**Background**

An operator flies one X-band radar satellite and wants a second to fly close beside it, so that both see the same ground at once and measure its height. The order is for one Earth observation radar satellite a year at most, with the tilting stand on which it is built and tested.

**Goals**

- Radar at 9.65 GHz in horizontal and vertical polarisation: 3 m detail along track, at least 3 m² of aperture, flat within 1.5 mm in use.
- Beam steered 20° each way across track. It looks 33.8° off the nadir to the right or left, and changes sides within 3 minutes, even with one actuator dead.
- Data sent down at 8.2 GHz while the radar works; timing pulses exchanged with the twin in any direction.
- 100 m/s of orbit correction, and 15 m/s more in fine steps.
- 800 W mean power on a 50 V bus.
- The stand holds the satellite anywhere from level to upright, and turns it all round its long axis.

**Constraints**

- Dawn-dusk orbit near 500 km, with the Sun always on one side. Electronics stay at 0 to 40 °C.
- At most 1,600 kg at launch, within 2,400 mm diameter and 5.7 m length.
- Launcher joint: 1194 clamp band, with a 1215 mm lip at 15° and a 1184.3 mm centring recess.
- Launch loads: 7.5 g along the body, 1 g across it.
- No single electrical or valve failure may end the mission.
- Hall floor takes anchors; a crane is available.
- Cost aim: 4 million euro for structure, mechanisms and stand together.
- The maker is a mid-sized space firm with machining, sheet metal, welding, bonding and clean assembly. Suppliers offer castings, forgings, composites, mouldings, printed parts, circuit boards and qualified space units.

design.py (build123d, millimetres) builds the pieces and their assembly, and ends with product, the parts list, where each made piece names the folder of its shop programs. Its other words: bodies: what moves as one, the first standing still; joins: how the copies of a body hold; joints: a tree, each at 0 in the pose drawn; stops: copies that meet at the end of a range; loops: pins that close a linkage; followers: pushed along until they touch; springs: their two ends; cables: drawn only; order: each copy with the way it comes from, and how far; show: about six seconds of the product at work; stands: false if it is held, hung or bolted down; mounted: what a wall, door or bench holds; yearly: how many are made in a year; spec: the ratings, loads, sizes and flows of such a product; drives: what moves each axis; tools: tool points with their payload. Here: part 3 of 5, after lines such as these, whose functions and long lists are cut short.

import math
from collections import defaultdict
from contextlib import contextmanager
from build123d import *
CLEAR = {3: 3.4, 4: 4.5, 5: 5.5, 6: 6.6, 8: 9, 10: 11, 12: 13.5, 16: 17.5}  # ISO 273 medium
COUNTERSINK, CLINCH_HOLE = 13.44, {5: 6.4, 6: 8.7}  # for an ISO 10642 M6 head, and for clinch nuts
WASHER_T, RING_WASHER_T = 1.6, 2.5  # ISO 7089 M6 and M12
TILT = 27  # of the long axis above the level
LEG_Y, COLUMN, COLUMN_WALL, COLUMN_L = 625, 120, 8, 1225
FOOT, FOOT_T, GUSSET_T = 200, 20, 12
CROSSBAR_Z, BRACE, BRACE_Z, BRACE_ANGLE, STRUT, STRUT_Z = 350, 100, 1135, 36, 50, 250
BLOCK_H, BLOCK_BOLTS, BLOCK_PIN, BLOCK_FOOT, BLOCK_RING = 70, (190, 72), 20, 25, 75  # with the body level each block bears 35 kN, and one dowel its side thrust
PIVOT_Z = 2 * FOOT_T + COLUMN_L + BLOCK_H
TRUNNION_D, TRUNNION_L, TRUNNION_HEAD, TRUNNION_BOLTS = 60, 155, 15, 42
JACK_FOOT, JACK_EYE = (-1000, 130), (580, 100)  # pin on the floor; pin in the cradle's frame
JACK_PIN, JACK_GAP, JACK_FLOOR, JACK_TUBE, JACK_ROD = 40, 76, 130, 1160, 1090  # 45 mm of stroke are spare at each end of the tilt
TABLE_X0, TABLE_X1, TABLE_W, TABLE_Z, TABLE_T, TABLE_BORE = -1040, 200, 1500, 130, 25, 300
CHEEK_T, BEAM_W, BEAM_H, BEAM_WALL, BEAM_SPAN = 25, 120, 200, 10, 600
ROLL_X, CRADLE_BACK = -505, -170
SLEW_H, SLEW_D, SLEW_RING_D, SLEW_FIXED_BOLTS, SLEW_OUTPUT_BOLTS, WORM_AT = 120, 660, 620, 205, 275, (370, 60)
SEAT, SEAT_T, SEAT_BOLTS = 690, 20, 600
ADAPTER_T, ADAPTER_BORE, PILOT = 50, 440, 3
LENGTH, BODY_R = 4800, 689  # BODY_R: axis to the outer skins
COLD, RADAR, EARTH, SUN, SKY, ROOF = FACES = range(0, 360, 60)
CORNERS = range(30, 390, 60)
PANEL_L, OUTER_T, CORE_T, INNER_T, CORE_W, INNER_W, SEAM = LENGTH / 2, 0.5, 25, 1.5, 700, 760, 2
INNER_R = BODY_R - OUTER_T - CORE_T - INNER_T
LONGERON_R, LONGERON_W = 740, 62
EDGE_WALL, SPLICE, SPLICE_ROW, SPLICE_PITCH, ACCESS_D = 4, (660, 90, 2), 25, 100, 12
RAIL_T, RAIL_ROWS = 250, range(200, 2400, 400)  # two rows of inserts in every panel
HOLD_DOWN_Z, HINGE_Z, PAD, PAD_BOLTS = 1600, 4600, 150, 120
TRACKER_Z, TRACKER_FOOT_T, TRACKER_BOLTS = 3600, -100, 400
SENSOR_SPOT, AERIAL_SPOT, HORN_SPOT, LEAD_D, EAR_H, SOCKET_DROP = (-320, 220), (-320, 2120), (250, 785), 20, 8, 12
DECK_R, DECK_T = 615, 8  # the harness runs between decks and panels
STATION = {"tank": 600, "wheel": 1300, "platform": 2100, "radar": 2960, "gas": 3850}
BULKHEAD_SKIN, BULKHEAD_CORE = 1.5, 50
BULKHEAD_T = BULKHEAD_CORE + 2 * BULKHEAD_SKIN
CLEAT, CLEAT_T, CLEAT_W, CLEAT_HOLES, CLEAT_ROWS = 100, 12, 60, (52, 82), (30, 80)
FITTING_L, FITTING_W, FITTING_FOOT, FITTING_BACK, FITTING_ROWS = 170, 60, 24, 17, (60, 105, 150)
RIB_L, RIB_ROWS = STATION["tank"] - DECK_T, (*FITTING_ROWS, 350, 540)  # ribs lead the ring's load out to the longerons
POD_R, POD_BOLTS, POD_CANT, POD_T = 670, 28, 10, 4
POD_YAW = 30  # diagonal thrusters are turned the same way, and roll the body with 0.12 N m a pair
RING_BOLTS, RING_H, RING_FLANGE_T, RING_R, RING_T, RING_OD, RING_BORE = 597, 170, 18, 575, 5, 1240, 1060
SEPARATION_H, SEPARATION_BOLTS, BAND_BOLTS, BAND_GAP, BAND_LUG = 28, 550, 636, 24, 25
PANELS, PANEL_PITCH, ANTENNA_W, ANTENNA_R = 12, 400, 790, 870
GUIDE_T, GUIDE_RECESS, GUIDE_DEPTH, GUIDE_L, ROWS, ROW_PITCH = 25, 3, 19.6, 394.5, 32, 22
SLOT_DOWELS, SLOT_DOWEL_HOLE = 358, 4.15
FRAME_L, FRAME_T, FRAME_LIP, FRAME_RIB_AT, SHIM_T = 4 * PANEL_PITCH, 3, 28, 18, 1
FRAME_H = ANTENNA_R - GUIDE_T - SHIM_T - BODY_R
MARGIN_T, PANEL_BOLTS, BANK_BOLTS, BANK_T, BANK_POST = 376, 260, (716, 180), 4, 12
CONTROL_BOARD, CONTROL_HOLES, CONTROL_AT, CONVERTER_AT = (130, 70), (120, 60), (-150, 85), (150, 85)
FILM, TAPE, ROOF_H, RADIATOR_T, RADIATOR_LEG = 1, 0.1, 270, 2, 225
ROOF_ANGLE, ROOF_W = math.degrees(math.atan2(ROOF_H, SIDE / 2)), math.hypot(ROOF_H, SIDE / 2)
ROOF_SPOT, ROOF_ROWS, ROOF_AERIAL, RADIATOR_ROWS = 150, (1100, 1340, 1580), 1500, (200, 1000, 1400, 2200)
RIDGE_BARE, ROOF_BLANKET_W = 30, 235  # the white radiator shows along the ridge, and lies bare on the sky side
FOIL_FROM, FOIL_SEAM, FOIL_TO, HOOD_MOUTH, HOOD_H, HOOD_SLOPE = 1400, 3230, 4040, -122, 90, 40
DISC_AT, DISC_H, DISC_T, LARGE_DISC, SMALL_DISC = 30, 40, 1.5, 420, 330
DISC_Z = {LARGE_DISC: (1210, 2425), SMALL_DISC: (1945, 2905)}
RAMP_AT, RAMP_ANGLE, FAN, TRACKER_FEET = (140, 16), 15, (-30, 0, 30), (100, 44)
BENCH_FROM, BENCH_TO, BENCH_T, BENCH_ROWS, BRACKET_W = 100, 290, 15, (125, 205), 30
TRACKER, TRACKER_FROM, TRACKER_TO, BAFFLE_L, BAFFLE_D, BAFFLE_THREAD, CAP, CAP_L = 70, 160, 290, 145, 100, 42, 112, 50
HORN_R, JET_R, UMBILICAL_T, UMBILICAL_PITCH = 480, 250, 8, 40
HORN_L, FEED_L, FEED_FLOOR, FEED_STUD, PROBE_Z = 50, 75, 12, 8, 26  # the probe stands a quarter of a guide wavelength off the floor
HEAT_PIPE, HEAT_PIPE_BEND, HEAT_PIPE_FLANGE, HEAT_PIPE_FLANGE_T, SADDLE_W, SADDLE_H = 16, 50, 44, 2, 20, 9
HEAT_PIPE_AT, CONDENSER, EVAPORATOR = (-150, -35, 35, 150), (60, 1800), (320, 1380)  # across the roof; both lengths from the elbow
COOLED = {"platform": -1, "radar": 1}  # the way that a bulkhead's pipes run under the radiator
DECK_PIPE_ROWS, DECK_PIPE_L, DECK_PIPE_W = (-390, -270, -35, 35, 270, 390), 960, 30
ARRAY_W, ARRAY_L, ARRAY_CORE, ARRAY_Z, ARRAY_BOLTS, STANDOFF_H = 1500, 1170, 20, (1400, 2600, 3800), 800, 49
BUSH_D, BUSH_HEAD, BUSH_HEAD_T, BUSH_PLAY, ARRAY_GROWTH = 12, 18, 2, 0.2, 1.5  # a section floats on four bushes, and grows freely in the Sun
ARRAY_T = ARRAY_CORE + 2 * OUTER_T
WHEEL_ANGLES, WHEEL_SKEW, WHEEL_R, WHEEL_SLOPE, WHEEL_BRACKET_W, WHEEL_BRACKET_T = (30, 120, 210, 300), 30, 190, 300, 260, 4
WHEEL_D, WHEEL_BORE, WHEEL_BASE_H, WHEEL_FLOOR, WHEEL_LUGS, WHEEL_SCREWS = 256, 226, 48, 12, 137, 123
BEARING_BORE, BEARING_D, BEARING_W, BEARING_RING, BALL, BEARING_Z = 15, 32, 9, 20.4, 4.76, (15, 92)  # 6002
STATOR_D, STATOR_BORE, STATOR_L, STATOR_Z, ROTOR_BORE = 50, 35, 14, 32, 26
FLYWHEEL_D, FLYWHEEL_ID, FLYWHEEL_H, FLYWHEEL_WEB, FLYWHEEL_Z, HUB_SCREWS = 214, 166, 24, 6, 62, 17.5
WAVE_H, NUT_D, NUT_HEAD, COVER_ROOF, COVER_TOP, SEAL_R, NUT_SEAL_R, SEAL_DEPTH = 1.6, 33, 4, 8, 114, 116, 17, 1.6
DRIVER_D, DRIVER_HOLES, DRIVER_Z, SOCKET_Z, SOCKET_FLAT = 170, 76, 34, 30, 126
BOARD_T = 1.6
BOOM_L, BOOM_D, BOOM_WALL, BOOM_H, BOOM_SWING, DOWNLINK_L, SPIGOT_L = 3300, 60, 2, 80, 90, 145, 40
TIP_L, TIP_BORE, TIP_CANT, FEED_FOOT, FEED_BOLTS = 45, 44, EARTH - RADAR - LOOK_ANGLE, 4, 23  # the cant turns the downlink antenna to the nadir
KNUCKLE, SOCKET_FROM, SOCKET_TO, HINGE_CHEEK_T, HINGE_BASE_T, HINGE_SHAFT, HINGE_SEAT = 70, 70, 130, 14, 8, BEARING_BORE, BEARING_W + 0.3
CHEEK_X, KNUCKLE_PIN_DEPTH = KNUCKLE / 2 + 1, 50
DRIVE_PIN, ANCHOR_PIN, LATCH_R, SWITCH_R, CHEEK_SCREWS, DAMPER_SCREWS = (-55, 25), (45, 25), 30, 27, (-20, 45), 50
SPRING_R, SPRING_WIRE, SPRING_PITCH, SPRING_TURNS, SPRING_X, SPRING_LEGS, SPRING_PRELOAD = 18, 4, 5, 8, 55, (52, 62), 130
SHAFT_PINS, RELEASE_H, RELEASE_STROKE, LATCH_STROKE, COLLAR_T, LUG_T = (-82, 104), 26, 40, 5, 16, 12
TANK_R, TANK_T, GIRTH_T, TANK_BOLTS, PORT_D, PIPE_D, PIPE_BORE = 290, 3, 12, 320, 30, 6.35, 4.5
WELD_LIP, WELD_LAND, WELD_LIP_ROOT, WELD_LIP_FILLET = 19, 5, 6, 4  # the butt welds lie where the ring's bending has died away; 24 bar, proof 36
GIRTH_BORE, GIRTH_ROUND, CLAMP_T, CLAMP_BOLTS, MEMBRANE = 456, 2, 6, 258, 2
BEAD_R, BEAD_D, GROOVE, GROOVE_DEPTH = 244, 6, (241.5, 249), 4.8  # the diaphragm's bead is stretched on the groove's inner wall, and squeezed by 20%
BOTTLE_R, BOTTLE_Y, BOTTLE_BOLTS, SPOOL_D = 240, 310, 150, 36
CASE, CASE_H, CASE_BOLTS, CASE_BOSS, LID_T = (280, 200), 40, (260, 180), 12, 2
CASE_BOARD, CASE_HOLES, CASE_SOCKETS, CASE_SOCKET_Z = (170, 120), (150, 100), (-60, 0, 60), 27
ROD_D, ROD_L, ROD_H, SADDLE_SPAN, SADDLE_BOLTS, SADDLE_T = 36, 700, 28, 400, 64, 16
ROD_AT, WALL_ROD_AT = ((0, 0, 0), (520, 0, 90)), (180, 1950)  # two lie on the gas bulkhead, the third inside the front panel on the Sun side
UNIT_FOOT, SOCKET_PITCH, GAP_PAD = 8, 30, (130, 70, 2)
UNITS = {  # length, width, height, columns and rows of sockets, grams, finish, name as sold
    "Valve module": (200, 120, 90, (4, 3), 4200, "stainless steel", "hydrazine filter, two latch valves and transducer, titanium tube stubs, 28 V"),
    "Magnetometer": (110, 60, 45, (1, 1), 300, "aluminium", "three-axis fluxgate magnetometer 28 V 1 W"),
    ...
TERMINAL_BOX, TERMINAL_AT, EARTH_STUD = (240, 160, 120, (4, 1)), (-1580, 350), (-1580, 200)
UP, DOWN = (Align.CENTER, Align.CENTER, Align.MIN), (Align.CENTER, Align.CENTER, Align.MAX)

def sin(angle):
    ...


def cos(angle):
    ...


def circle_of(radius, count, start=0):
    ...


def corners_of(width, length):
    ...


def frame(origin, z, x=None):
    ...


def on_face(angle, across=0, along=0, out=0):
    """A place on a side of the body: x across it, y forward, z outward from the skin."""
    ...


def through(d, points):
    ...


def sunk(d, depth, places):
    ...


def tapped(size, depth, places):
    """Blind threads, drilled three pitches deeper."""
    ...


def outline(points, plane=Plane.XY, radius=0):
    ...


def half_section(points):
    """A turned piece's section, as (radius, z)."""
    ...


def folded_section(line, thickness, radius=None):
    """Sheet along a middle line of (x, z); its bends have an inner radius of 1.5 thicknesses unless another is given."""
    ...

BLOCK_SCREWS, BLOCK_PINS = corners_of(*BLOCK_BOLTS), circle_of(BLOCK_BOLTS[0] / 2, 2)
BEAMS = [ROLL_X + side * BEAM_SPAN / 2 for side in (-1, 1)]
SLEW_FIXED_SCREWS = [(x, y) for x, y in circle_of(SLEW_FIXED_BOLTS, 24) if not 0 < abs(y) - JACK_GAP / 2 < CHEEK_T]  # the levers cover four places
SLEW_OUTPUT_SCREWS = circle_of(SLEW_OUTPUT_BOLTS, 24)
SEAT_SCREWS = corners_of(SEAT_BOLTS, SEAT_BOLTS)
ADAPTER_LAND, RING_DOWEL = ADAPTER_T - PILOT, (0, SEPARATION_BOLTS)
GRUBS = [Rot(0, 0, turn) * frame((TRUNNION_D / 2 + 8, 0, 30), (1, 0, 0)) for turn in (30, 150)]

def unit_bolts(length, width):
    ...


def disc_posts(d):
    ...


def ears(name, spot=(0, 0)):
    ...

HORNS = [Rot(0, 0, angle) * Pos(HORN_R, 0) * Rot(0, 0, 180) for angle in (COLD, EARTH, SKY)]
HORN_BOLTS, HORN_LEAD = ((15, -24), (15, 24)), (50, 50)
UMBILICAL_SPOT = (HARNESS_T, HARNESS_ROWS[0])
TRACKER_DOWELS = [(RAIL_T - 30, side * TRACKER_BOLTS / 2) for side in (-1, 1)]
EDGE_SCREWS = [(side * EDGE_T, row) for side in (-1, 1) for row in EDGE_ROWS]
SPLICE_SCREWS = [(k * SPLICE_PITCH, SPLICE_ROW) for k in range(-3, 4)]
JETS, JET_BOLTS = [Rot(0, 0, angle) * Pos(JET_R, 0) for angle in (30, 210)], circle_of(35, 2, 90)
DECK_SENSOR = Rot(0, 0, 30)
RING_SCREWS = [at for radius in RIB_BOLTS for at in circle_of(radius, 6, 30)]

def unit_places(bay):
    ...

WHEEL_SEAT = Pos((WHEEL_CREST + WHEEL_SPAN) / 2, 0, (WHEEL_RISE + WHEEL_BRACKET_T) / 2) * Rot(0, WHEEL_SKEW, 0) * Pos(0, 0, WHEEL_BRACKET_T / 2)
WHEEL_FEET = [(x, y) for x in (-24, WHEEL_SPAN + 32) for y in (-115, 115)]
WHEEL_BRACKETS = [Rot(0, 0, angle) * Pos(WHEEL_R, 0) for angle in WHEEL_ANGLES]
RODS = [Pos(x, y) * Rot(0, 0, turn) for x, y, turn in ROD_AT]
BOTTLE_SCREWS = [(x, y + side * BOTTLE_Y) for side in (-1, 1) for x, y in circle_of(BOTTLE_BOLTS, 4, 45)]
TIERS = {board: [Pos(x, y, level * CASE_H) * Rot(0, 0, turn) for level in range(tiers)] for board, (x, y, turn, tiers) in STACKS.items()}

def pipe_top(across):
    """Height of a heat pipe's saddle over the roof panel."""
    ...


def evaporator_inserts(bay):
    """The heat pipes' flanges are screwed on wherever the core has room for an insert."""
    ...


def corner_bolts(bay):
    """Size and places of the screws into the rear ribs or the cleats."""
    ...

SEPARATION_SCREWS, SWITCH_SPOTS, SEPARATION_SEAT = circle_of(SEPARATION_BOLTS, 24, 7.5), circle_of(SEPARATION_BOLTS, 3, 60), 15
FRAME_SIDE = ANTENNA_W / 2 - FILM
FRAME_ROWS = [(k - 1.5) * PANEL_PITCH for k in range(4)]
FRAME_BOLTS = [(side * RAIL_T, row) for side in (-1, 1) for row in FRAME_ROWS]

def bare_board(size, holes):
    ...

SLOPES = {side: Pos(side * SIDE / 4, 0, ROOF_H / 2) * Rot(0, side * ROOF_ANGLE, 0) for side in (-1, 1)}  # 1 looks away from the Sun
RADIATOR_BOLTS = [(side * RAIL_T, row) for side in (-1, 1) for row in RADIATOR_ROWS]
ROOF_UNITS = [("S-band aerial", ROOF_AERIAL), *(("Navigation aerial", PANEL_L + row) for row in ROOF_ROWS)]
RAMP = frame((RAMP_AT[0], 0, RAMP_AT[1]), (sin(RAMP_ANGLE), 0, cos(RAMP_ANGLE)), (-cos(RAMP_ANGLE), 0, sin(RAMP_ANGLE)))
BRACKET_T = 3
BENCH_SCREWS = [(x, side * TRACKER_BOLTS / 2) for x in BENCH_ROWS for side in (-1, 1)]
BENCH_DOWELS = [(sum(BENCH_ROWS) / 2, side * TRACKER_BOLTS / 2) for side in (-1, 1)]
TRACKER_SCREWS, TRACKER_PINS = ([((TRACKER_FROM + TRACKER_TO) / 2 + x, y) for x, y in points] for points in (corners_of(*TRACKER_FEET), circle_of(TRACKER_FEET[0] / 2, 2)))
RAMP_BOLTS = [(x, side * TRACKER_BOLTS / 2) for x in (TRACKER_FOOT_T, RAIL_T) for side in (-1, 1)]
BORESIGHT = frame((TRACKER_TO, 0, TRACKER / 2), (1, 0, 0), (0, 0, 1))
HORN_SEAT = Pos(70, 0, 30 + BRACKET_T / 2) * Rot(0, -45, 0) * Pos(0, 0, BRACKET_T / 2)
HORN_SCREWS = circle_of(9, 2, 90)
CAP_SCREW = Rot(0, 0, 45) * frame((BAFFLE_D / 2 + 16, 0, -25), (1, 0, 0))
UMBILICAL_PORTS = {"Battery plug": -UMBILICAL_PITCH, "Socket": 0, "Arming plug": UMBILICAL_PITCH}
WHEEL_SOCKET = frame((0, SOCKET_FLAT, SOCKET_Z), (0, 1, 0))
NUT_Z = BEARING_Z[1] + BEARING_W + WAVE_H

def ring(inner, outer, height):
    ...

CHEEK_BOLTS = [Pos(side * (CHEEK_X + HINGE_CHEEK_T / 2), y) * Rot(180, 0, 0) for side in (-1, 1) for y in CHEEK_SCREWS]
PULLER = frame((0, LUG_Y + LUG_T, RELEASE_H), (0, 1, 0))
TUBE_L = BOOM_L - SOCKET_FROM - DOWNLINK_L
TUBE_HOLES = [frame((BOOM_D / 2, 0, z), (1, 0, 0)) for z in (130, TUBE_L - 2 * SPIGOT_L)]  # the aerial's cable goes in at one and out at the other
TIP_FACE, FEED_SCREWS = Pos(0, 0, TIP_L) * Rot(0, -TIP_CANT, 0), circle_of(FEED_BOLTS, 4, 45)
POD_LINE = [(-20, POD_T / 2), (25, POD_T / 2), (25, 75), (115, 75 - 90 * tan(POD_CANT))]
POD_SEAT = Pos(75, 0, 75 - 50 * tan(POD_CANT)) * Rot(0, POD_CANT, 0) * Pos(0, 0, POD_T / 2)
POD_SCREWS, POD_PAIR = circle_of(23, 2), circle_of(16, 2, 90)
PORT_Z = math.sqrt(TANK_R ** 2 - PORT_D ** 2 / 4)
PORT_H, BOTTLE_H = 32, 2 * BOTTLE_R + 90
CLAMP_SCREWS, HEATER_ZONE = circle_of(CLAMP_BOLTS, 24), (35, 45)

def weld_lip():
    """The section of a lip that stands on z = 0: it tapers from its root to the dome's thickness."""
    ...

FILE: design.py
def make_girth_ring():
    """Each dome is butt-welded right through to one of its lips, and the seam is X-rayed."""
    bore, r, land, floor = GIRTH_BORE / 2, TANK_BOLTS + 15, GIRTH_T - MEMBRANE, GIRTH_T - GROOVE_DEPTH
    inner, outer = GROOVE
    with BuildPart() as girth:
        revolve(half_section([(bore, 0), (r, 0), (r, GIRTH_T), (outer, GIRTH_T), (outer, floor), (inner, floor), (inner, land), (bore, land)]))
        fillet(girth.edges().filter_by(GeomType.CIRCLE).group_by(SortBy.RADIUS)[0], GIRTH_ROUND)
        for side in (Pos(0, 0, GIRTH_T) * Rot(90, 0, 0), Rot(-90, 0, 0)):
            revolve(side * weld_lip())
        through(CLEAR[6], circle_of(TANK_BOLTS, 8))
        tapped(4, 7, [(x, y, GIRTH_T) for x, y in CLAMP_SCREWS])
    return girth.part


def make_clamp_ring():
    """Screwed down hard on the girth ring, it squeezes the diaphragm's bead and shuts it in."""
    with BuildPart() as clamp:
        add(ring(GIRTH_BORE, 2 * CLAMP_BOLTS + 20, CLAMP_T))
        fillet(clamp.edges().filter_by(GeomType.CIRCLE).group_by(SortBy.RADIUS)[0], GIRTH_ROUND)
        through(CLEAR[4], CLAMP_SCREWS)
    return clamp.part


def make_tank_diaphragm():
    """Filling rolls it through the girth ring to the gas dome, by 100 litres at most."""
    r, ball, slope, land = GIRTH_BORE / 2, TANK_R - TANK_T - 3, 8, GIRTH_T - MEMBRANE
    with BuildPart() as diaphragm:
        with BuildSketch(Plane.XZ):
            with BuildLine():
                outer, inner = [CenterArc((0, -WELD_LIP), radius, -slope, slope - 90) for radius in (ball, ball - MEMBRANE)]
                Polyline(outer @ 0, (r, -MEMBRANE), (r, land), (BEAD_R, land), (BEAD_R, GIRTH_T), (r - MEMBRANE, GIRTH_T), (r - MEMBRANE, -MEMBRANE - 1), inner @ 0)
                Line(outer @ 1, inner @ 1)
            make_face()
            with Locations((BEAD_R, GIRTH_T - GROOVE_DEPTH / 2)):
                Circle(BEAD_D / 2)
        revolve()
    return diaphragm.part


def make_tank_heater():
    with BuildPart() as heater:
        with BuildSketch(Plane.XZ):
            with BuildLine():
                arcs = [CenterArc((0, 0), TANK_R + out, -HEATER_ZONE[1], HEATER_ZONE[1] - HEATER_ZONE[0]) for out in (TAPE, FILM)]
                for end in (0, 1):
                    Line(*(arc @ end for arc in arcs))
            make_face()
        revolve()
    return heater.part


def make_tank_port():
    bore, seat = PIPE_BORE / 2, PORT_D / 2 - 0.1
    with BuildPart() as port:  # it ends in a stub for an orbital butt weld to 6.35 mm titanium tube
        revolve(half_section([(bore, -4), (seat - 0.5, -4), (seat, -3.5), (seat, 0), (19, 0), (19, 4), (7, 8), (7, PORT_H - 14), (PIPE_D / 2, PORT_H - 11),
                              (PIPE_D / 2, PORT_H), (bore, PORT_H)]))
    return port.part


def make_gas_bottle():
    with BuildPart() as bottle:
        revolve(half_section([(120, 0), (BOTTLE_BOLTS + 14, 0), (BOTTLE_BOLTS + 14, UNIT_FOOT), (124, UNIT_FOOT), (124, 110), (120, 110)]))
        with Locations((0, 0, BOTTLE_R + 60)):
            Sphere(BOTTLE_R)
            Cylinder(16, BOTTLE_H - BOTTLE_R - 60, align=UP)
        sunk(6, UNIT_FOOT, [(x, y, UNIT_FOOT) for x, y in circle_of(BOTTLE_BOLTS, 4, 45)])
    return bottle.part


def make_pod_bracket():
    with BuildPart() as bracket:
        extrude(folded_section(POD_LINE, POD_T), 45, both=True)
        through(CLEAR[8], [p for side in (-1, 1) for p in circle_of(POD_BOLTS / 2, 2, 90 + side * POD_YAW)])  # a pair for each hand
        with BuildSketch(Plane(POD_SEAT)):
            SlotOverall(60, 28, rotation=90)
        extrude(amount=-POD_T, mode=Mode.SUBTRACT)
        sunk(4, POD_T, [POD_SEAT * Pos(*p) for p in POD_SCREWS])
    return bracket.part


def paired_unit(section):
    """Two round units on one flange."""
    with BuildPart() as pair:
        Box(58, 72, 4, align=UP)
        for x, y in POD_PAIR:
            revolve(Pos(x, y) * half_section(section), Axis((x, y, 0), (0, 0, 1)))
        through(CLEAR[4], POD_SCREWS)
    return pair.part


def make_hydrazine_thrusters():
    return paired_unit([(0, -45), (12, -45), (12, 4), (5, 8), (5, 24), (14, 26), (14, 58), (3, 62), (7, 76), (6, 76), (1, 62), (0, 62)])


def make_fill_valves():
    return paired_unit([(0, -45), (12, -45), (12, 4), (8, 4), (8, 28), (11, 28), (11, 44), (0, 44)])


def make_cold_gas_thrusters():
    with BuildPart() as pair:
        Box(36, 86, 4, align=UP)
        for x, y in circle_of(13, 2, 90):
            revolve(Pos(x, y) * half_section([(0, 0), (11, 0), (11, 40), (3, 44), (6, 56), (5, 56), (1, 44), (0, 44)]), Axis((x, y, 0), (0, 0, 1)))
        through(CLEAR[5], JET_BOLTS)
    return pair.part


def make_unit(length, width, height, sockets):
    """A bought box on two mounting flanges, with its sockets along the top."""
    with BuildPart() as unit:
        Box(length - 40, width, height - 8, align=UP)
        chamfer(unit.edges().group_by(Axis.Z)[-1], 3)
        Box(length, width, UNIT_FOOT, align=UP)
        with GridLocations(SOCKET_PITCH, SOCKET_PITCH, *sockets):
            Cylinder(9, height, align=UP)
        through(CLEAR[6], unit_bolts(length, width))
    return unit.part


CASE_PORTS = [frame((x, CASE[1] / 2, CASE_SOCKET_Z), (0, 1, 0), (1, 0, 0)) for x in CASE_SOCKETS]


def make_electronics_frame():
    x, y = CASE[0] / 2 - 6, CASE[1] / 2 - 6
    half = [(x - 24, -y), (x, 24 - y), (x, y - 24), (x - 24, y)]
    with BuildPart() as case:
        with BuildSketch():
            RectangleRounded(*CASE, 6)
        extrude(amount=CASE_H)
        extrude(outline(half + [(-a, -b) for a, b in half], Plane.XY.offset(4), 10), CASE_H, mode=Mode.SUBTRACT)
        with BuildSketch():  # takes the board's heat through the gap pad
            RectangleRounded(*GAP_PAD[:2], 10)
        extrude(amount=CASE_BOSS - GAP_PAD[2])
        with Locations(*corners_of(*CASE_HOLES)):
            Cylinder(4, CASE_BOSS, align=UP)
        tapped(3, 7.5, [(a, b, CASE_BOSS) for a, b in corners_of(*CASE_HOLES)])
        through(CLEAR[6], corners_of(*CASE_BOLTS))
        sunk(16, 6, CASE_PORTS)
    return case.part


def make_gap_pad():
    with BuildPart() as pad:
        with BuildSketch():
            RectangleRounded(*GAP_PAD[:2], 10)
        extrude(amount=-GAP_PAD[2])
    return pad.part


def make_electronics_lid():
    with BuildPart() as lid:
        with BuildSketch():
            RectangleRounded(*CASE, 6)
        extrude(amount=LID_T)
        through(CLEAR[6], corners_of(*CASE_BOLTS))
    return lid.part


def make_power_board():
    return bare_board(CASE_BOARD, CASE_HOLES)


def make_computer_board():
    return bare_board(CASE_BOARD, CASE_HOLES)


def make_regulator_board():
    return bare_board(CASE_BOARD, CASE_HOLES)


def make_torque_rod():
    with BuildPart() as rod:
        Cylinder(ROD_D / 2, ROD_L)
        chamfer(rod.edges().filter_by(GeomType.CIRCLE), 3)
    return rod.part


def make_rod_saddle():
    half = [(SADDLE_BOLTS / 2 + 14, -ROD_H), (SADDLE_BOLTS / 2 + 14, UNIT_FOOT - ROD_H), (23, UNIT_FOOT - ROD_H), (23, 23)]
    with BuildPart() as saddle:
        extrude(outline(half + [(-x, y) for x, y in half[::-1]]), SADDLE_T / 2, both=True)
        fillet(saddle.edges().filter_by(Axis.Z).filter_by_position(Axis.X, -24, 24), 3.5)
        through(ROD_D + 0.2, [(0, 0)])
        through(CLEAR[6], [frame((side * SADDLE_BOLTS / 2, 0, 0), (0, 1, 0)) for side in (-1, 1)])
    return saddle.part


# ---------------------------------------------------------------- standard parts

HEADS = {3: (5.5, 2.5), 4: (7, 3), 5: (8.5, 4), 6: (10, 5), 8: (13, 6), 10: (16, 8), 12: (18, 10), 16: (24, 14)}  # ISO 4762: head and key


def key_socket(key, top, depth):
    extrude(outline(circle_of(key / 2 / cos(30), 6), Plane.XY.offset(top)), -depth, mode=Mode.SUBTRACT)


def make_screw(size, length):
    head, key = HEADS[size]
    with BuildPart() as screw:
        Cylinder(head / 2, size, align=UP)
        Cylinder(size / 2, length, align=DOWN)
        key_socket(key, size, 0.55 * size)
    return screw.part


def make_countersunk_screw():
    with BuildPart() as screw:
        revolve(half_section([(0, 0), (COUNTERSINK / 2, 0), (3, 3 - COUNTERSINK / 2), (3, -20), (0, -20)]))
        key_socket(4, 0, 2.5)
    return screw.part


def make_set_screw(size, length):
    with BuildPart() as screw:
        Cylinder(size / 2, length, align=DOWN)
        chamfer(screw.edges().sort_by(Axis.Z)[0], 0.6)
        key_socket(size / 2, 0, length / 2)
    return screw.part


def make_clinch_nut(size):
    shank, (d, height) = CLINCH_HOLE[size] / 2, {5: (8.7, 2), 6: (11, 4)}[size]
    with BuildPart() as nut:
        revolve(half_section([(size / 2, -0.9), (shank, -0.9), (shank, 0), (d / 2, 0), (d / 2, height), (size / 2, height)]))
    return nut.part


def make_grommet(hole, wall):
    r = hole / 2
    with BuildPart() as grommet:
        revolve(half_section([(r - 3, 2), (r + 2, 2), (r + 2, 0), (r, 0), (r, -wall), (r + 1, -wall), (r - 1, -wall - 2), (r - 3, -wall - 2)]))
    return grommet.part


def make_washer():
    return ring(17, 30, 3)


def make_dowel(d, length):
    with BuildPart() as dowel:
        Cylinder(d / 2, length, align=UP)
        chamfer(dowel.edges().filter_by(GeomType.CIRCLE), 0.5)
    return dowel.part


# ---------------------------------------------------------------- where each copy goes, in the order of assembly

PIVOT = Pos(0, 0, PIVOT_Z)
CRADLE = PIVOT * Rot(0, 90 - TILT, 0)
SLEW_SEAT = CRADLE * Pos(ROLL_X, 0, TABLE_Z + TABLE_T)
SLEW = SLEW_SEAT * Pos(0, 0, SEAT_T - PILOT)
ADAPTER = SLEW * Pos(0, 0, SLEW_H - PILOT) * Rot(0, 0, -RADAR)
SEPARATION = ADAPTER * Pos(0, 0, ADAPTER_LAND)
SAT = SEPARATION * Pos(0, 0, RING_H)
FLIP = Rot(180, 0, 0)
OTHER_HALF = Rot(0, 0, ROOF) * FLIP * Rot(0, 0, -ROOF)
FRONT_DECK, REAR_DECK = SAT * Pos(0, 0, LENGTH), SAT * Rot(0, 0, 60) * FLIP
HINGE = SAT * on_face(EARTH, 0, HINGE_Z, BOOM_H)
HOLD_DOWN = SAT * on_face(EARTH, 0, HOLD_DOWN_Z)
JACK_LOW, JACK_HIGH = Vector(JACK_FOOT[0], 0, JACK_FOOT[1]), (CRADLE * Pos(JACK_EYE[0], 0, JACK_EYE[1])).position
JACK = frame(JACK_LOW, JACK_HIGH - JACK_LOW, Vector(0, 1, 0).cross(JACK_HIGH - JACK_LOW))
BAY = {bay: SAT * Pos(0, 0, z + BULKHEAD_T) for bay, z in STATION.items()}
WHEELS = [BAY["wheel"] * bracket * WHEEL_SEAT for bracket in WHEEL_BRACKETS]
PODS = {angle: SAT * Rot(0, 0, angle) * Pos(POD_R, 0) * FLIP for angle in CORNERS}
POD_HAND = {angle: -1 if angle % 180 == 150 else 1 for angle in CORNERS}
POD_TURN = {angle: Rot(0, 0, hand * POD_YAW) for angle, hand in POD_HAND.items()}
REAR_HORNS = {angle: SAT * on_face(angle, *HORN_SPOT, DISC_H) * Rot(0, 0, 90) for angle in (COLD, EARTH, SKY)}  # they look aft and outward, clear of the ring
UMBILICAL = SAT * on_face(EARTH, *UMBILICAL_SPOT, STANDOFF_H)
SWITCHES = [SEPARATION * Pos(x, y, SEPARATION_H + RING_FLANGE_T) for x, y in SWITCH_SPOTS]
TANK_ENDS = (BAY["tank"] * Pos(0, 0, -WELD_LIP), BAY["tank"] * Pos(0, 0, GIRTH_T + WELD_LIP) * FLIP)
FILL_CORNERS = (90, 270)
SPRING = HINGE * frame((SPRING_X, 0, 0), (1, 0, 0), (0, 1, 0))
TUBE = HINGE * frame((0, -SOCKET_FROM, 0), (0, -1, 0), (1, 0, 0))
DOWNLINK_FEED = TUBE * Pos(0, 0, TUBE_L) * TIP_FACE * Rot(0, 0, -90)
SIDE_UNITS = [*(("Coarse sensor", angle, *SENSOR_SPOT) for angle in (COLD, EARTH, SUN, SKY)), ("S-band aerial", EARTH, *AERIAL_SPOT),
              ("Laser reflector", EARTH, SENSOR_SPOT[0], SENSOR_SPOT[1] + PANEL_L)]

PLACES, BODIES, JOINS, ORDER, SCREWS = defaultdict(list), defaultdict(list), [], [], {}
benches = [ORDER]


def point(place, x=0, y=0, z=0):
    return (place * Pos(x, y, z)).position


def way(place, x=0, y=0, z=1):
    return point(place, x, y, z) - place.position


def copy_of(piece, place, body="satellite"):
    PLACES[piece].append(place)
    BODIES[body].append(f"{piece}-{len(PLACES[piece])}")
    return BODIES[body][-1]


def step(names, direction, travel, then=()):
    """The way in, told from the place outward: straight, then any further moves."""
    moves = {"path": [list(move) for move in (Vector(direction) * travel, *then)]} if then else {"from": list(direction), "travel": travel}
    benches[-1].append({"put": names, **moves})

def join(kind, first, others):
    JOINS.extend([a, b, kind] for a in first for b in others)


def fit(piece, places, body="satellite", comes=(0, 0, 1), travel=100, then=(), **joins):
    """Puts copies in, each from the side that comes gives in its own frame, and joins them to those named."""
    names = [copy_of(piece, place, body) for place in places]
    for name, place in zip(names, places):
        step([name], way(place, *comes), travel, then)
    for kind, others in joins.items():
        join(kind, names, others)
    return names


def fit_unit(parts, direction, travel=100, then=()):
    names = [copy_of(*part) for part in parts]
    step(names, direction, travel, then)
    return [[name] for name in names]


def screw(size, length, place, points, seat, body="satellite", travel=0, then=()):
    """Cap screws whose heads bear at height seat over a place."""
    SCREWS[f"Screw M{size}x{length}"] = size, length
    step([copy_of(f"Screw M{size}x{length}", place * Pos(x, y, seat), body) for x, y in points], way(place), travel or length + 2, then)


def screw_on_washers(length, place, points, seat):
    fit_unit([("Small washer", place * Pos(x, y, seat)) for x, y in points], way(place), 10)
    screw(6, length, place, points, seat + WASHER_T)


@contextmanager
def built_aside(name, direction, travel):
    benches.append([])
    yield
    steps = benches.pop()
    benches[-1].append({"group": name, "steps": steps})
    step(["@" + name], direction, travel)


def upright(place, x, y, z=0):
    """A plate that stands in the x-z plane and grows toward -y."""
    return place * Pos(x, y, z) * Rot(90, 0, 0)


def assemble_stand():
    world, cap_z = Pos(), FOOT_T + COLUMN_L
    base = fit("Base plate", [world], "stand")
    columns, caps = [], []
    for side in (-1, 1):
        y = side * LEG_Y
        foot = fit("Foot plate", [Pos(0, y)], "stand")
        column = fit("Column", [Pos(0, y, FOOT_T)], "stand", weld=foot)
        caps += fit("Column cap", [Pos(0, y, cap_z)], "stand", weld=column)
        down, up = (-cos(BRACE_ANGLE), 0, -sin(BRACE_ANGLE)), (-cos(BRACE_ANGLE), 0, sin(BRACE_ANGLE))
        brace = fit("Brace", [frame((-COLUMN / 2, y, BRACE_Z), down, (down[2], 0, -down[0]))], "stand", (0, 1, 0), 200, weld=column + base)
        fit("Strut", [frame((-COLUMN / 2, y, STRUT_Z), up, (up[2], 0, -up[0]))], "stand", (0, 1, 0), 200, weld=column + brace)
        fit("Column gusset", [upright(world, 0, y + side * (COLUMN + GUSSET_T) / 2 + GUSSET_T / 2, FOOT_T)], "stand", (0, 0, -side), weld=column)
        columns += column
    fit("Crossbar", [upright(world, 0, LEG_Y - COLUMN / 2, CROSSBAR_Z)], "stand", (1, 0, 0), 200, weld=columns)
    fit("Jack lug", [upright(Pos(JACK_LOW), 0, y) for y in (-JACK_GAP / 2, JACK_GAP / 2 + CHEEK_T)], "stand", (0, 1, 0), weld=base)
    fit("Terminal box", [Pos(*TERMINAL_AT, FOOT_T)], "stand")
    screw(6, 20, Pos(*TERMINAL_AT, FOOT_T), unit_bolts(*TERMINAL_BOX[:2]), UNIT_FOOT, "stand")
    screw(6, 12, world, [EARTH_STUD], FOOT_T, "stand")
    for side, cap in zip((-1, 1), caps):
        fit("Shear pin", [Pos(x, side * LEG_Y, cap_z) for x, _ in BLOCK_PINS[:1]], "stand", press=[cap])
    with built_aside("cradle", (0, 0, 1), 1000):
        table = fit("Table", [CRADLE * Pos(0, 0, TABLE_Z)], "cradle")
        beams = fit("Table beam", [upright(CRADLE, x, TABLE_W / 2 - CHEEK_T, TABLE_Z - BEAM_H / 2) for x in BEAMS], "cradle", (0, -1, 0), weld=table)
        fit("Tilt lever", [upright(CRADLE, 0, y) for y in (-JACK_GAP / 2, JACK_GAP / 2 + CHEEK_T)], "cradle", (0, -1, 0), 300, weld=table + beams)
        for side in (-1, 1):
            fit("Cradle cheek", [upright(CRADLE, 0, side * (TABLE_W - CHEEK_T) / 2 + CHEEK_T / 2)], "cradle", (0, 0, -side), weld=table + beams)
        fit("Slewing seat", [SLEW_SEAT], "cradle", glue=table)
        screw(12, 40, SLEW_SEAT, SEAT_SCREWS, SEAT_T, "cradle")  # tightened once the bed has cured
        fit_unit([("Slewing drive", SLEW, "cradle"), ("Slewing ring", SLEW)], way(SLEW))
        screw(16, 70, SLEW_SEAT * FLIP, SLEW_FIXED_SCREWS, TABLE_T, "cradle", 400)
        for side in (-1, 1):
            head, block = (place * frame((0, side * y, 0), (0, side, 0), (-side, 0, 0)) for place, y in ((CRADLE, TABLE_W / 2), (PIVOT, LEG_Y)))
            fit("Trunnion", [head], "cradle", travel=200)
            screw(10, 35, head, circle_of(TRUNNION_BOLTS, 4), TRUNNION_HEAD, "cradle")
            fit_unit([("Pillow block", block, "stand"), ("Pillow block ring", block, "cradle")], (0, -side, 0))
            fit("Grub screw", [block * grub for grub in GRUBS], "cradle", travel=70, then=[(-600, 0, 0)])
    for side in (-1, 1):
        seat, away = Pos(0, side * LEG_Y, cap_z + FOOT_T + BLOCK_FOOT), [(0, -side * 200, 0), (-900, 0, 0)]
        fit("Washer", [seat * Pos(*at) for at in BLOCK_SCREWS], "stand", travel=50, then=away)
        screw(16, 45, seat, BLOCK_SCREWS, 3, "stand", then=away)
    fit_unit([("Jack case", JACK, "jack"), ("Jack rod", JACK * Pos(0, 0, (JACK_HIGH - JACK_LOW).length), "jack rod")], (0, 0, 1), 180, [(-2400, 0, 0)])
    for centre, body in ((JACK_LOW, "stand"), (JACK_HIGH, "cradle")):
        head, tail = (Pos(centre) * frame((0, side * (JACK_GAP / 2 + CHEEK_T), 0), (0, side, 0)) for side in (-1, 1))
        fit("Jack pin", [head], body, travel=150)
        fit("Pin keeper", [tail], body)
        screw(10, 20, tail, [(0, 0)], 5, body)
    adapter = fit("Adapter plate", [ADAPTER])
    screw(16, 80, ADAPTER, SLEW_OUTPUT_SCREWS, ADAPTER_T)
    fit("Ring dowel", [ADAPTER * Pos(*RING_DOWEL, ADAPTER_T - 20)], press=adapter)


def on_longeron(angle, z, sense):
    """x points inward from a longeron, y forward (sense 1) or aft."""
    return SAT * Rot(0, 0, angle) * frame((LONGERON_R, 0, z), (0, sense, 0), (-1, 0, 0))


def fit_corners(piece, z, sense):
    for angle in CORNERS:
        fit(piece, [on_longeron(angle, z, sense)], comes=(1, 0, 0))


def bolt_corner(angle, z, sense, rows):
    screw(8, 30, on_longeron(angle, z, sense) * Rot(0, 90, 0), [(0, row) for row in rows], FITTING_BACK, travel=200, then=[way(SAT) * 400])


def assemble_wheel(seat, body):
    with built_aside(body, way(seat), 150):
        base = fit("Wheel base", [seat])
        fit("Socket", [seat * WHEEL_SOCKET], travel=30)
        fit("Wheel stator", [seat * Pos(0, 0, STATOR_Z)], glue=base)
        fit("Wheel board", [seat * Pos(0, 0, DRIVER_Z)])
        screw(3, 8, seat, circle_of(DRIVER_HOLES, 4, 45), DRIVER_Z + BOARD_T)
        with built_aside(body + " rotor", way(seat), 150):
            shaft = fit("Wheel shaft", [seat], body)
            fit("Wheel rotor", [seat * Pos(0, 0, STATOR_Z - 2)], body, (0, 0, -1), glue=shaft)
            fit("Flywheel", [seat * Pos(0, 0, FLYWHEEL_Z)], body)
            screw(4, 12, seat, circle_of(HUB_SCREWS, 3), FLYWHEEL_Z + FLYWHEEL_WEB, body)
            for z, side in zip(BEARING_Z, (-1, 1)):
                inner, outer = fit_unit([("Bearing inner ring", seat * Pos(0, 0, z), body), ("Bearing outer ring", seat * Pos(0, 0, z))], way(seat) * side)
                join("press", inner, shaft)
                if side < 0:
                    join("glue", outer, base)
        fit("Wheel seal", [seat * Pos(0, 0, WHEEL_BASE_H - SEAL_DEPTH / 2)])
        fit("Wheel cover", [seat])
        screw(4, 12, seat, circle_of(WHEEL_SCREWS, 6), WHEEL_BASE_H + 6)
        fit("Wave washer", [seat * Pos(0, 0, NUT_Z - WAVE_H)])
        fit("Nut seal", [seat * Pos(0, 0, COVER_TOP - SEAL_DEPTH / 2)])
        fit("Preload nut", [seat * Pos(0, 0, NUT_Z)])
    screw(6, 16, seat, circle_of(WHEEL_LUGS, 4, 45), UNIT_FOOT)


def assemble_tank():
    seat, domes = BAY["tank"], []
    with built_aside("tank", way(SAT), 400):  # TIG welds in argon, with chill bars on the girth ring
        girth = fit("Girth ring", [seat])
        fit("Tank diaphragm", [seat], travel=300)  # the slack membrane is gathered through the ring
        fit("Clamp ring", [seat * Pos(0, 0, GIRTH_T)])
        fit_unit([("Tank screw", seat * Pos(x, y, GIRTH_T + CLAMP_T)) for x, y in CLAMP_SCREWS], way(seat), 14)
        for k, end in enumerate(TANK_ENDS):
            with built_aside(f"tank half {k + 1}", -way(end), 300):
                domes += fit("Tank dome", [end], weld=girth)
                fit("Tank port", [end * FLIP * Pos(0, 0, PORT_Z)], weld=domes[k:])
        for end, dome in zip(TANK_ENDS, domes):
            fit("Tank heater", [end], comes=(0, 0, -1), travel=200, glue=[dome])
    screw(6, 25, seat, circle_of(TANK_BOLTS, 8), GIRTH_T)


def assemble_electronics(board, tiers):
    height = len(tiers) * CASE_H
    for tier in tiers:
        case = fit("Electronics frame", [tier])
        fit("Gap pad", [tier * Pos(0, 0, CASE_BOSS)], glue=case)
        fit("Socket", [tier * port for port in CASE_PORTS], travel=30)
        fit(board, [tier * Pos(0, 0, CASE_BOSS)])
        screw(3, 8, tier, corners_of(*CASE_HOLES), CASE_BOSS + BOARD_T)
    fit("Electronics lid", [tiers[0] * Pos(0, 0, height)])
    screw(6, height + 20, tiers[0], corners_of(*CASE_BOLTS), height + LID_T)


def assemble_torque_rod(place):
    with built_aside(f"torque rod {len(PLACES['Torque rod']) + 1}", way(place), 80):
        along = place * frame((0, 0, ROD_H), (1, 0, 0), (0, 1, 0))
        rod = fit("Torque rod", [along])
        for side in (-1, 1):
            fit("Rod saddle", [along * Pos(0, 0, side * SADDLE_SPAN / 2)], comes=(0, 0, side), travel=200, glue=rod)
    screw(6, 20, place, corners_of(SADDLE_SPAN, SADDLE_BOLTS), UNIT_FOOT)


DECK_RODS = [BAY["gas"] * place for place in RODS]
WALL_ROD = SAT * on_face(SUN, 0, PANEL_L, INNER_R - BODY_R) * frame(WALL_ROD_AT, (0, 0, -1), (0, 1, 0))


def equip(bay):
    deck = BAY[bay]
    back = fit(f"{bay.capitalize()} bulkhead skin", [deck * Pos(0, 0, BULKHEAD_SKIN - BULKHEAD_T)])
    filling = fit(f"{bay.capitalize()} bulkhead core", [deck * Pos(0, 0, -BULKHEAD_SKIN)], glue=back)
    if bay in COOLED:
        filling += fit("Deck heat pipe", [deck * Pos(0, row, -BULKHEAD_T / 2) for row in DECK_PIPE_ROWS], glue=back)
    if bay == "gas":
        filling += fit("Bottle spool", [deck * Pos(*at, BULKHEAD_SKIN - BULKHEAD_T) for at in BOTTLE_SCREWS], glue=back + filling)
    fit(f"{bay.capitalize()} bulkhead skin", [deck], glue=filling)
    if bay == "tank":
        assemble_tank()
    if bay == "wheel":
        for k, (bracket, seat) in enumerate(zip(WHEEL_BRACKETS, WHEELS)):
            with built_aside(f"wheel bracket {k + 1}", way(deck), 50):
                sheet = fit("Wheel bracket", [deck * bracket])
                fit("Clinch nut M6", [seat * Pos(*at, -WHEEL_BRACKET_T) * FLIP for at in circle_of(WHEEL_LUGS, 4, 45)], travel=10, press=sheet)  # clinched
            screw(6, 16, deck * bracket, WHEEL_FEET, WHEEL_BRACKET_T)
            assemble_wheel(seat, f"wheel {k + 1}")
    if bay == "platform":
        for board, tiers in TIERS.items():
            assemble_electronics(board, [deck * tier for tier in tiers])
    if bay == "gas":
        for place in DECK_RODS:
            assemble_torque_rod(place)
        for at in circle_of(BOTTLE_Y, 2, 90):
            fit("Gas bottle", [deck * Pos(*at)])
            screw_on_washers(65, deck * Pos(*at) * FLIP, circle_of(BOTTLE_BOLTS, 4, 45), BULKHEAD_T)
    for name, place in unit_places(bay):
        fit(name, [deck * place])  # on thermal filler
        screw(6, 20, deck * place, unit_bolts(*UNITS[name][:2]), UNIT_FOOT)


def fit_horn(place, on_posts=False):
    with built_aside(f"horn {len(PLACES['Sync feed']) + 1}", way(place), 100):
        bracket = fit("Horn bracket", [place])
        fit("Sync feed", [place * HORN_SEAT])
        screw(4, 10, place * HORN_SEAT * FLIP, HORN_SCREWS, BRACKET_T)
        if on_posts:
            fit("Disc post", [place * Pos(*at) * FLIP for at in HORN_BOLTS], glue=bracket)
    screw(6, 55 if on_posts else 12, place, HORN_BOLTS, BRACKET_T)
    fit("Sync horn", [place * HORN_SEAT * Pos(0, 0, FEED_L)])


def fit_on_ears(name, place):
    fit(name, [place])
    screw(6, 16, place, ears(name), EAR_H)


def equip_end_deck(deck):
    fit("Deck grommet", [deck * horn * Pos(*HORN_LEAD) for horn in HORNS])
    for jet in JETS:
        fit("Cold gas thrusters", [deck * jet])
        screw(5, 10, deck * jet, JET_BOLTS, 4)
    fit_on_ears("Coarse sensor", deck * DECK_SENSOR)


def assemble_pods():
    for angle, pod in PODS.items():
        seat = pod * POD_TURN[angle] * POD_SEAT
        fit("Pod bracket", [pod * POD_TURN[angle]], travel=250)
        screw(8, 25, pod, circle_of(POD_BOLTS / 2, 2, 90), POD_T)
        fit("Fill valves" if angle in FILL_CORNERS else "Hydrazine thrusters", [seat])
        screw(4, 8, seat, POD_SCREWS, 4)


def assemble_body():
    spool = SEPARATION * Pos(0, 0, SEPARATION_H + RING_FLANGE_T)
    with built_aside("core", way(SAT), 300):
        lower = fit("Ring flange", [spool * FLIP])
        shells = fit("Ring shell", [spool * Rot(0, 0, turn) for turn in (0, 180)], travel=200, weld=lower)
        join("weld", shells[:1], shells[1:])
        fit("Ring flange", [SAT * Pos(0, 0, -RING_FLANGE_T)], weld=shells)
        with built_aside("rear deck", way(SAT), 200):
            fit("End deck", [REAR_DECK])
            equip_end_deck(REAR_DECK)
        fit_corners("Rear rib", DECK_T, 1)
        for x, y in RING_SCREWS:
            away = [way(REAR_DECK, x, y, 0)] if math.hypot(x, y) > RING_R else [way(REAR_DECK, -x / 4, -y / 4, 0), way(SAT) * -300]
            fit("Ring washer", [REAR_DECK * Pos(x, y, RING_FLANGE_T)], travel=50, then=away)
            screw(12, 50, REAR_DECK, [(x, y)], RING_FLANGE_T + RING_WASHER_T, then=away)
        for switch, (x, y) in zip(SWITCHES, SWITCH_SPOTS):
            fit("Separation switch", [switch], travel=50, then=[way(SAT, -x / 4, -y / 4, 0), way(SAT) * -300])
        fit("Separation ring", [SEPARATION], comes=(0, 0, -1))
        screw(10, 30, SEPARATION * FLIP, SEPARATION_SCREWS, -SEPARATION_SEAT, travel=60)
        for angle in CORNERS:
            fit("Longeron", [SAT * Rot(0, 0, angle) * Pos(LONGERON_R, 0)], comes=(1, 0, 0))
            bolt_corner(angle, DECK_T, 1, RIB_ROWS)
        fit("Rear blanket", [SAT * Pos(0, 0, -FILM), SAT * OTHER_HALF], comes=(-sin(ROOF), cos(ROOF), 0), travel=900, glue=["End deck-1"])
        assemble_pods()
    halves = [SEPARATION * Rot(0, 0, turn) for turn in (0, 180)]
    fit("Clamp band", halves, comes=(0, 1, 0), travel=700, clamp=["Separation ring-1", "Adapter plate-1"])
    for half in halves:
        screw(12, 70, half * Rot(-90, 0, 0), [(BAND_BOLTS, 0)], BAND_GAP / 2 + BAND_LUG)
    for bay, z in STATION.items():
        for angle in () if bay == "tank" else CORNERS:
            fit("Cleat", [on_longeron(angle, z, -1)], comes=(1, 0, 0), travel=50)
            screw(8, 25, on_longeron(angle, z, -1) * Rot(0, 90, 0), [(0, row) for row in CLEAT_ROWS], CLEAT_T, travel=130, then=[way(SAT) * 400])
        with built_aside(bay + " bulkhead", way(SAT), LENGTH - z + 400):
            equip(bay)
        size, corners = corner_bolts(bay)
        screw(size, 70, BAY[bay], corners, 0)
    fit_corners("Corner fitting", LENGTH - DECK_T, -1)
    for angle in CORNERS:
        bolt_corner(angle, LENGTH - DECK_T, -1, FITTING_ROWS)
    fit("End deck", [FRONT_DECK])
    fit("Lifting post", [FRONT_DECK * Pos(*at) for at in circle_of(RING_BOLTS, 6, 30)])
    equip_end_deck(FRONT_DECK)
    for horn in HORNS:
        fit_horn(FRONT_DECK * horn)


def close_side(angle):
    skins = []
    for start in (0, PANEL_L):
        inside = SAT * on_face(angle, 0, start, INNER_R - BODY_R)
        with built_aside(f"side panel {len(PLACES['Panel core']) + 1}", way(inside), 100):
            inner = fit("Front inner skin" if start else "Rear inner skin", [inside])
            core = fit("Panel core", [inside * Pos(0, 0, INNER_T)], glue=inner)
            edges = [upright(inside * Pos(0, PANEL_L / 2) * Rot(0, 0, turn), CORE_W / 2, 0, INNER_T) for turn in (0, 180)]
            angles = fit("Edge angle", edges, comes=(0, 1, 0), glue=inner + core)
            skins += fit("Outer skin", [inside * Pos(0, 0, INNER_T + CORE_T)], glue=core + angles)
            if not start:
                seam = inside * Pos(0, PANEL_L)
                with built_aside(f"splice {len(PLACES['Splice strip']) + 1}", -way(seam), 50):
                    strip = fit("Splice strip", [seam], glue=inner)
                    fit("Clinch nut M5", [seam * Pos(*at, -SPLICE[2]) * FLIP for at in SPLICE_SCREWS], travel=10, press=strip)  # clinched
            elif angle == SUN:
                assemble_torque_rod(WALL_ROD)
        screw(5, 16, inside, EDGE_SCREWS, INNER_T + EDGE_WALL)
    screw(5, 10, inside, SPLICE_SCREWS, INNER_T, travel=40)
    return skins


def assemble_radiators():
    """Each half brings four heat pipes, whose legs pass through the roof panel and are screwed under a bulkhead, across the pipes in its core."""
    roof, radiators = SAT * on_face(ROOF), []
    for k, (bay, sense) in enumerate(COOLED.items()):
        place = roof * Pos(0, k * PANEL_L)
        with built_aside(f"radiator {k + 1}", way(roof), EVAPORATOR[1]):
            radiators += fit("Radiator", [place])
            nuts = [at for name, along in ROOF_UNITS if along // PANEL_L == k for at in ears(name, (ROOF_SPOT, along))]
            fit("Clinch nut M6", [roof * SLOPES[-1] * Pos(*at, -RADIATOR_T) * FLIP for at in nuts], travel=10, press=radiators[k:])  # clinched
            for across in HEAT_PIPE_AT:
                elbow = roof * Pos(across, STATION[bay], pipe_top(across))
                middle = elbow * Pos(0, sense * sum(CONDENSER) / 2) * Rot(0, 0, 0 if across > 0 else 180)
                saddle = fit("Pipe saddle", [upright(middle, 0, 0)], comes=(0, -1, 0), travel=300, glue=radiators[k:])  # silver-filled epoxy
                fit(f"{bay.capitalize()} heat pipe", [elbow], comes=(0, 0, -1), travel=300, glue=saddle)
        screw(6, 16, place, RADIATOR_BOLTS, RADIATOR_T)
        screw(6, 16, BAY[bay] * FLIP, [(x, -y) for x, y in evaporator_inserts(bay)], BULKHEAD_T + HEAT_PIPE_FLANGE_T, travel=50, then=[way(roof) * -1500])
    return radiators


ANTENNA_PANELS = [SAT * on_face(RADAR, 0, (k + 0.5) * PANEL_PITCH, FRAME_H + SHIM_T) for k in range(PANELS)]


def assemble_antenna():
    frames = []
    for k in range(3):
        place = SAT * on_face(RADAR, 0, (k + 0.5) * FRAME_L)
        with built_aside(f"antenna frame {k + 1}", way(place), 200):
            frames += fit("Antenna frame", [place])
            ribs = [upright(place, 0, row - FRAME_RIB_AT, FRAME_T) for row in FRAME_ROWS]
            fit("Frame rib", ribs, comes=(0, 0, -1), travel=FRAME_L, weld=frames[k:])  # stitched by TIG
            for x, y in corners_of(2 * MARGIN_T, PANEL_BOLTS):
                seats = [place * Pos(x, y + row, FRAME_H) for row in FRAME_ROWS]
                fit("Clinch nut M5", [seat * Pos(0, 0, -FRAME_T) * FLIP for seat in seats], travel=10,
                    then=[way(place, -x / 4, 0, 0), way(place) * 100], press=frames[k:])  # clinched
        screw(6, 16, place, FRAME_BOLTS, FRAME_T)
    for k, panel in enumerate(ANTENNA_PANELS):
        back = panel * FLIP
        fit("Panel shim", [panel * Pos(x, y, -SHIM_T) for x, y in corners_of(2 * MARGIN_T, PANEL_BOLTS)])
        with built_aside(f"antenna panel {k + 1}", way(panel), 150):
            plate = fit("Waveguide plate", [panel])
            fit("Small dowel", [panel * Pos(*at, GUIDE_T - 13) for at in circle_of(SLOT_DOWELS, 2)], press=plate)
            fit("Slot sheet", [panel * Pos(0, 0, GUIDE_T - GUIDE_RECESS)], glue=plate)  # silver-filled epoxy
            bank = fit("Module bank", [back])
            screw(4, 12, back, corners_of(*BANK_BOLTS), BANK_T)
            fit("Panel converter", [back * Pos(*CONVERTER_AT, BANK_T)], glue=bank)
            fit("Panel board", [back * Pos(*CONTROL_AT, BANK_POST)])
            screw(3, 8, back * Pos(*CONTROL_AT), corners_of(*CONTROL_HOLES), BANK_POST + BOARD_T)
        screw(5, 25, panel, corners_of(2 * MARGIN_T, PANEL_BOLTS), GUIDE_T - 10)
    face = SAT * on_face(RADAR)
    for k in range(2):
        fit("Antenna skirt", [face * Pos(side * FRAME_SIDE, k * PANEL_L, (FRAME_H + FILM) / 2) * Rot(0, side * 90, 0) for side in (-1, 1)], glue=frames[k:k + 2])
    fit("Antenna end blanket", [face * Pos(0, FILM) * Rot(90, 0, 0)], comes=(0, 1, 0), travel=200, glue=frames[:1])
    fit("Antenna end blanket", [face * Pos(0, LENGTH - FILM, FRAME_H) * Rot(-90, 0, 0)], glue=frames[2:])


def assemble_thermal(skins, radiators):
    wall, roof, trackers = SAT * on_face(COLD), SAT * on_face(ROOF), SAT * on_face(COLD, 0, TRACKER_Z)
    for k in range(2):
        fit("Roof blanket", [roof * SLOPES[-1] * Pos((ROOF_BLANKET_W - ROOF_W) / 2, k * PANEL_L)], glue=[radiators[k]])
        fit("Slope foil", [roof * SLOPES[1] * Pos(0, FOIL_FROM + k * (FOIL_TO - FOIL_FROM) / 2)], glue=[radiators[k]])
        for name, angle in (("Sun blanket", SUN), (("Rear earth blanket", "Front earth blanket")[k], EARTH)):
            fit(name, [SAT * on_face(angle, 0, k * PANEL_L)], glue=[skins[angle][k]])
    fit("Rear slope blanket", [roof * SLOPES[1]], glue=radiators[:1])
    fit("Front slope blanket", [roof * SLOPES[1] * Pos(0, FOIL_TO)], glue=radiators[1:])
    fit("Front blanket", [FRONT_DECK], travel=150, glue=["End deck-2"])
    fit("Front blanket", [FRONT_DECK * Pos(0, 0, FILM) * OTHER_HALF], comes=(0, 0, -1), travel=150, glue=["End deck-2"])
    fit("Rear wall blanket", [wall], glue=skins[COLD][:1])
    fit("Middle wall blanket", [wall], glue=skins[COLD])
    fit("Wall foil", [wall], glue=skins[COLD])
    fit("Front wall foil", [wall], glue=skins[COLD][1:])
    front = fit("Front wall blanket", [wall], glue=skins[COLD][1:])
    fit("Front hood", [wall * Pos(0, 0, FILM + TAPE)], glue=front)
    heads = [trackers * RAMP * Rot(0, 0, turn) for turn in FAN]
    for foot, top in zip(TRACKER_DOWELS, BENCH_DOWELS[::-1]):
        bracket = fit("Tracker bracket", [trackers * Pos(0, foot[1])])
        fit("Tracker dowel", [trackers * Pos(*foot, UNIT_FOOT - 20), trackers * RAMP * Pos(*top, -BENCH_T - 10)], press=bracket)
    screw(6, 20, trackers, RAMP_BOLTS, UNIT_FOOT)
    with built_aside("star trackers", way(trackers * RAMP), 200):
        plate = fit("Tracker plate", [trackers * RAMP])
        for head in heads:
            fit("Small dowel", [head * Pos(*at, -8) for at in TRACKER_PINS], press=plate)
            fit("Star tracker", [head])
            screw(5, 25, head * FLIP, TRACKER_SCREWS, BENCH_T)
    screw(6, 25, trackers * RAMP, BENCH_SCREWS, 0)
    fit("Tracker baffle", [head * BORESIGHT for head in heads])
    fit("Tracker hood", [trackers * Pos(0, 0, FILM)], travel=250, glue=front)
    caps = [head * BORESIGHT * Pos(0, 0, BAFFLE_L) for head in heads]
    fit("Tracker cap", caps)
    fit("Cap set screw", [cap * CAP_SCREW for cap in caps], travel=30)
    for name, d in (("Large disc", LARGE_DISC), ("Small disc", SMALL_DISC)):
        for z in DISC_Z[d]:
            seat = wall * Pos(DISC_AT, z, DISC_H)
            with built_aside(f"disc at {z}", way(seat), 100):
                disc = fit(name, [seat * FLIP])
                fit("Disc post", [seat * Pos(*at) * FLIP for at in disc_posts(d)], glue=disc)
            screw_on_washers(55, seat, disc_posts(d), DISC_T)


def assemble_boom():
    out = CHEEK_X + HINGE_CHEEK_T
    axis, far = HINGE * frame((0, 0, 0), (1, 0, 0), (0, 1, 0)), HINGE * frame((-out, 0, 0), (-1, 0, 0), (0, -1, 0))
    foot = HINGE * Pos(0, 0, -BOOM_H)
    fit("Cable post", [foot * Pos(RAIL_T, 0)])
    fit("Hold-down", [HOLD_DOWN])
    screw(6, 20, HOLD_DOWN, corners_of(PAD_BOLTS, PAD_BOLTS), HINGE_BASE_T)
    with built_aside("boom", way(HINGE), 250):
        knuckle = fit("Boom knuckle", [axis], "boom")
        tube = fit("Boom tube", [TUBE], "boom", glue=knuckle)
        fit("Boom collar", [TUBE * Pos(0, 0, HINGE_Z - HOLD_DOWN_Z - SOCKET_FROM)], "boom", travel=300, glue=tube)
        fit("Grommet", [TUBE * hole for hole in TUBE_HOLES], "boom")  # the cable is drawn through before the tube is plugged
        fit("Boom tip", [TUBE * Pos(0, 0, TUBE_L)], "boom", glue=tube)
        fit("Downlink feed", [DOWNLINK_FEED], "boom")
        screw(4, 12, DOWNLINK_FEED, FEED_SCREWS, FEED_FOOT, "boom")
        fit("Downlink antenna", [DOWNLINK_FEED * Pos(0, 0, FEED_L)], "boom")
        shaft = fit("Hinge shaft", [axis], "boom", travel=200)
        fit("Knuckle pin", [HINGE * Pos(0, 0, -14)], "boom", press=knuckle)
        for side, name in ((-1, "Damper cheek"), (1, "Spring cheek")):
            fit("Hinge shim", [axis * frame((0, 0, side * KNUCKLE / 2), (0, 0, side))], "boom")
            with built_aside(name.lower(), way(axis) * side, 120):
                cheek = fit(name, [axis * Pos(0, 0, CHEEK_X if side > 0 else -out)])
                seat = axis * frame((0, 0, side * (CHEEK_X + HINGE_SEAT)), (0, 0, -side))
                _, outer = fit_unit([("Bearing inner ring", seat, "boom"), ("Bearing outer ring", seat)], way(seat))
                join("press", outer, cheek)
        fit("Hinge base", [foot], comes=(0, 0, -1))
        fit("Countersunk screw", [foot * place for place in CHEEK_BOLTS], travel=25)
    screw(6, 20, foot, corners_of(PAD_BOLTS, PAD_BOLTS), HINGE_BASE_T)
    fit("Drive pin", [axis * Pos(*DRIVE_PIN, 12)], "boom", press=knuckle)
    fit("Stop pin", [axis * Pos(*DRIVE_PIN, -out)], "boom", (0, 0, -1), press=knuckle)
    fit("Stop pin", [axis * Pos(*ANCHOR_PIN, CHEEK_X)], press=cheek)
    fit("Boom spring", [SPRING])
    fit("Spring arbor", [axis], "boom")
    fit_unit([("Damper", far), ("Damper rotor", far, "boom")], way(far))
    screw(4, 12, far, circle_of(DAMPER_SCREWS / 2, 2), 4)
    fit("Cross pin", [HINGE * Pos(x, 0, -12) for x in SHAFT_PINS], "boom", press=shaft)
    fit_unit([("Latch", axis * Pos(0, -LATCH_R, out)), ("Latch pin", axis * Pos(0, -LATCH_R, out), "latch")], way(axis))
    fit("End switch", [far * Pos(0, -SWITCH_R)])
    fit_unit([("Pin puller", HOLD_DOWN * PULLER), ("Release pin", HOLD_DOWN * PULLER, "release")], way(HOLD_DOWN * PULLER))

def equip_side(side):
    for name, angle, across, along in SIDE_UNITS:
        if angle == side:
            fit_on_ears(name, SAT * on_face(angle, across, along))
    if side in REAR_HORNS:
        fit_horn(REAR_HORNS[side], on_posts=True)


def assemble_outside():
    for side in (COLD, EARTH, SUN):
        equip_side(side)
    for name, along in ROOF_UNITS:
        fit_on_ears(name, SAT * on_face(ROOF) * SLOPES[-1] * Pos(ROOF_SPOT, along))
    with built_aside("umbilical plate", way(UMBILICAL), 150):
        plate = fit("Umbilical plate", [UMBILICAL])
        fit("Array standoff", [UMBILICAL * Pos(*at) * FLIP for at in ears("Umbilical plate")], glue=plate)
        for name, y in UMBILICAL_PORTS.items():
            fit(name, [UMBILICAL * Pos(0, y, UMBILICAL_T)])
    screw(6, 70, UMBILICAL, ears("Umbilical plate"), UMBILICAL_T)


def close_sky_side():
    """The service side: it stays open until every lead is plugged in and tested. Its own leads and the array's are plugged from outside."""
    for k, skin in enumerate(close_side(SKY)):
        fit("Sky blanket", [SAT * on_face(SKY, 0, k * PANEL_L)], glue=[skin])
    equip_side(SKY)


def assemble_array(skins):
    bolts = corners_of(2 * RAIL_T, ARRAY_BOLTS)
    for k, z in enumerate(ARRAY_Z):
        section = SAT * on_face(SUN, 0, z, STANDOFF_H)
        for x, y in bolts:
            fit("Array standoff", [section * Pos(x, y) * FLIP], comes=(0, 0, -1), glue=[skins[z + y > PANEL_L]])
        with built_aside(f"array section {k + 1}", way(section), 150):
            back = fit("Array skin", [section])
            core = fit("Array core", [section * Pos(0, 0, OUTER_T)], glue=back)
            face = fit("Array skin", [section * Pos(0, 0, ARRAY_T - OUTER_T)], glue=core)
            fit("Solar cells", [section * Pos(0, 0, ARRAY_T)], glue=face)
        fit("Array bush", [section * Pos(*at) for at in bolts], travel=30)
        screw(6, 90, section, bolts, ARRAY_T + BUSH_PLAY + BUSH_HEAD_T)
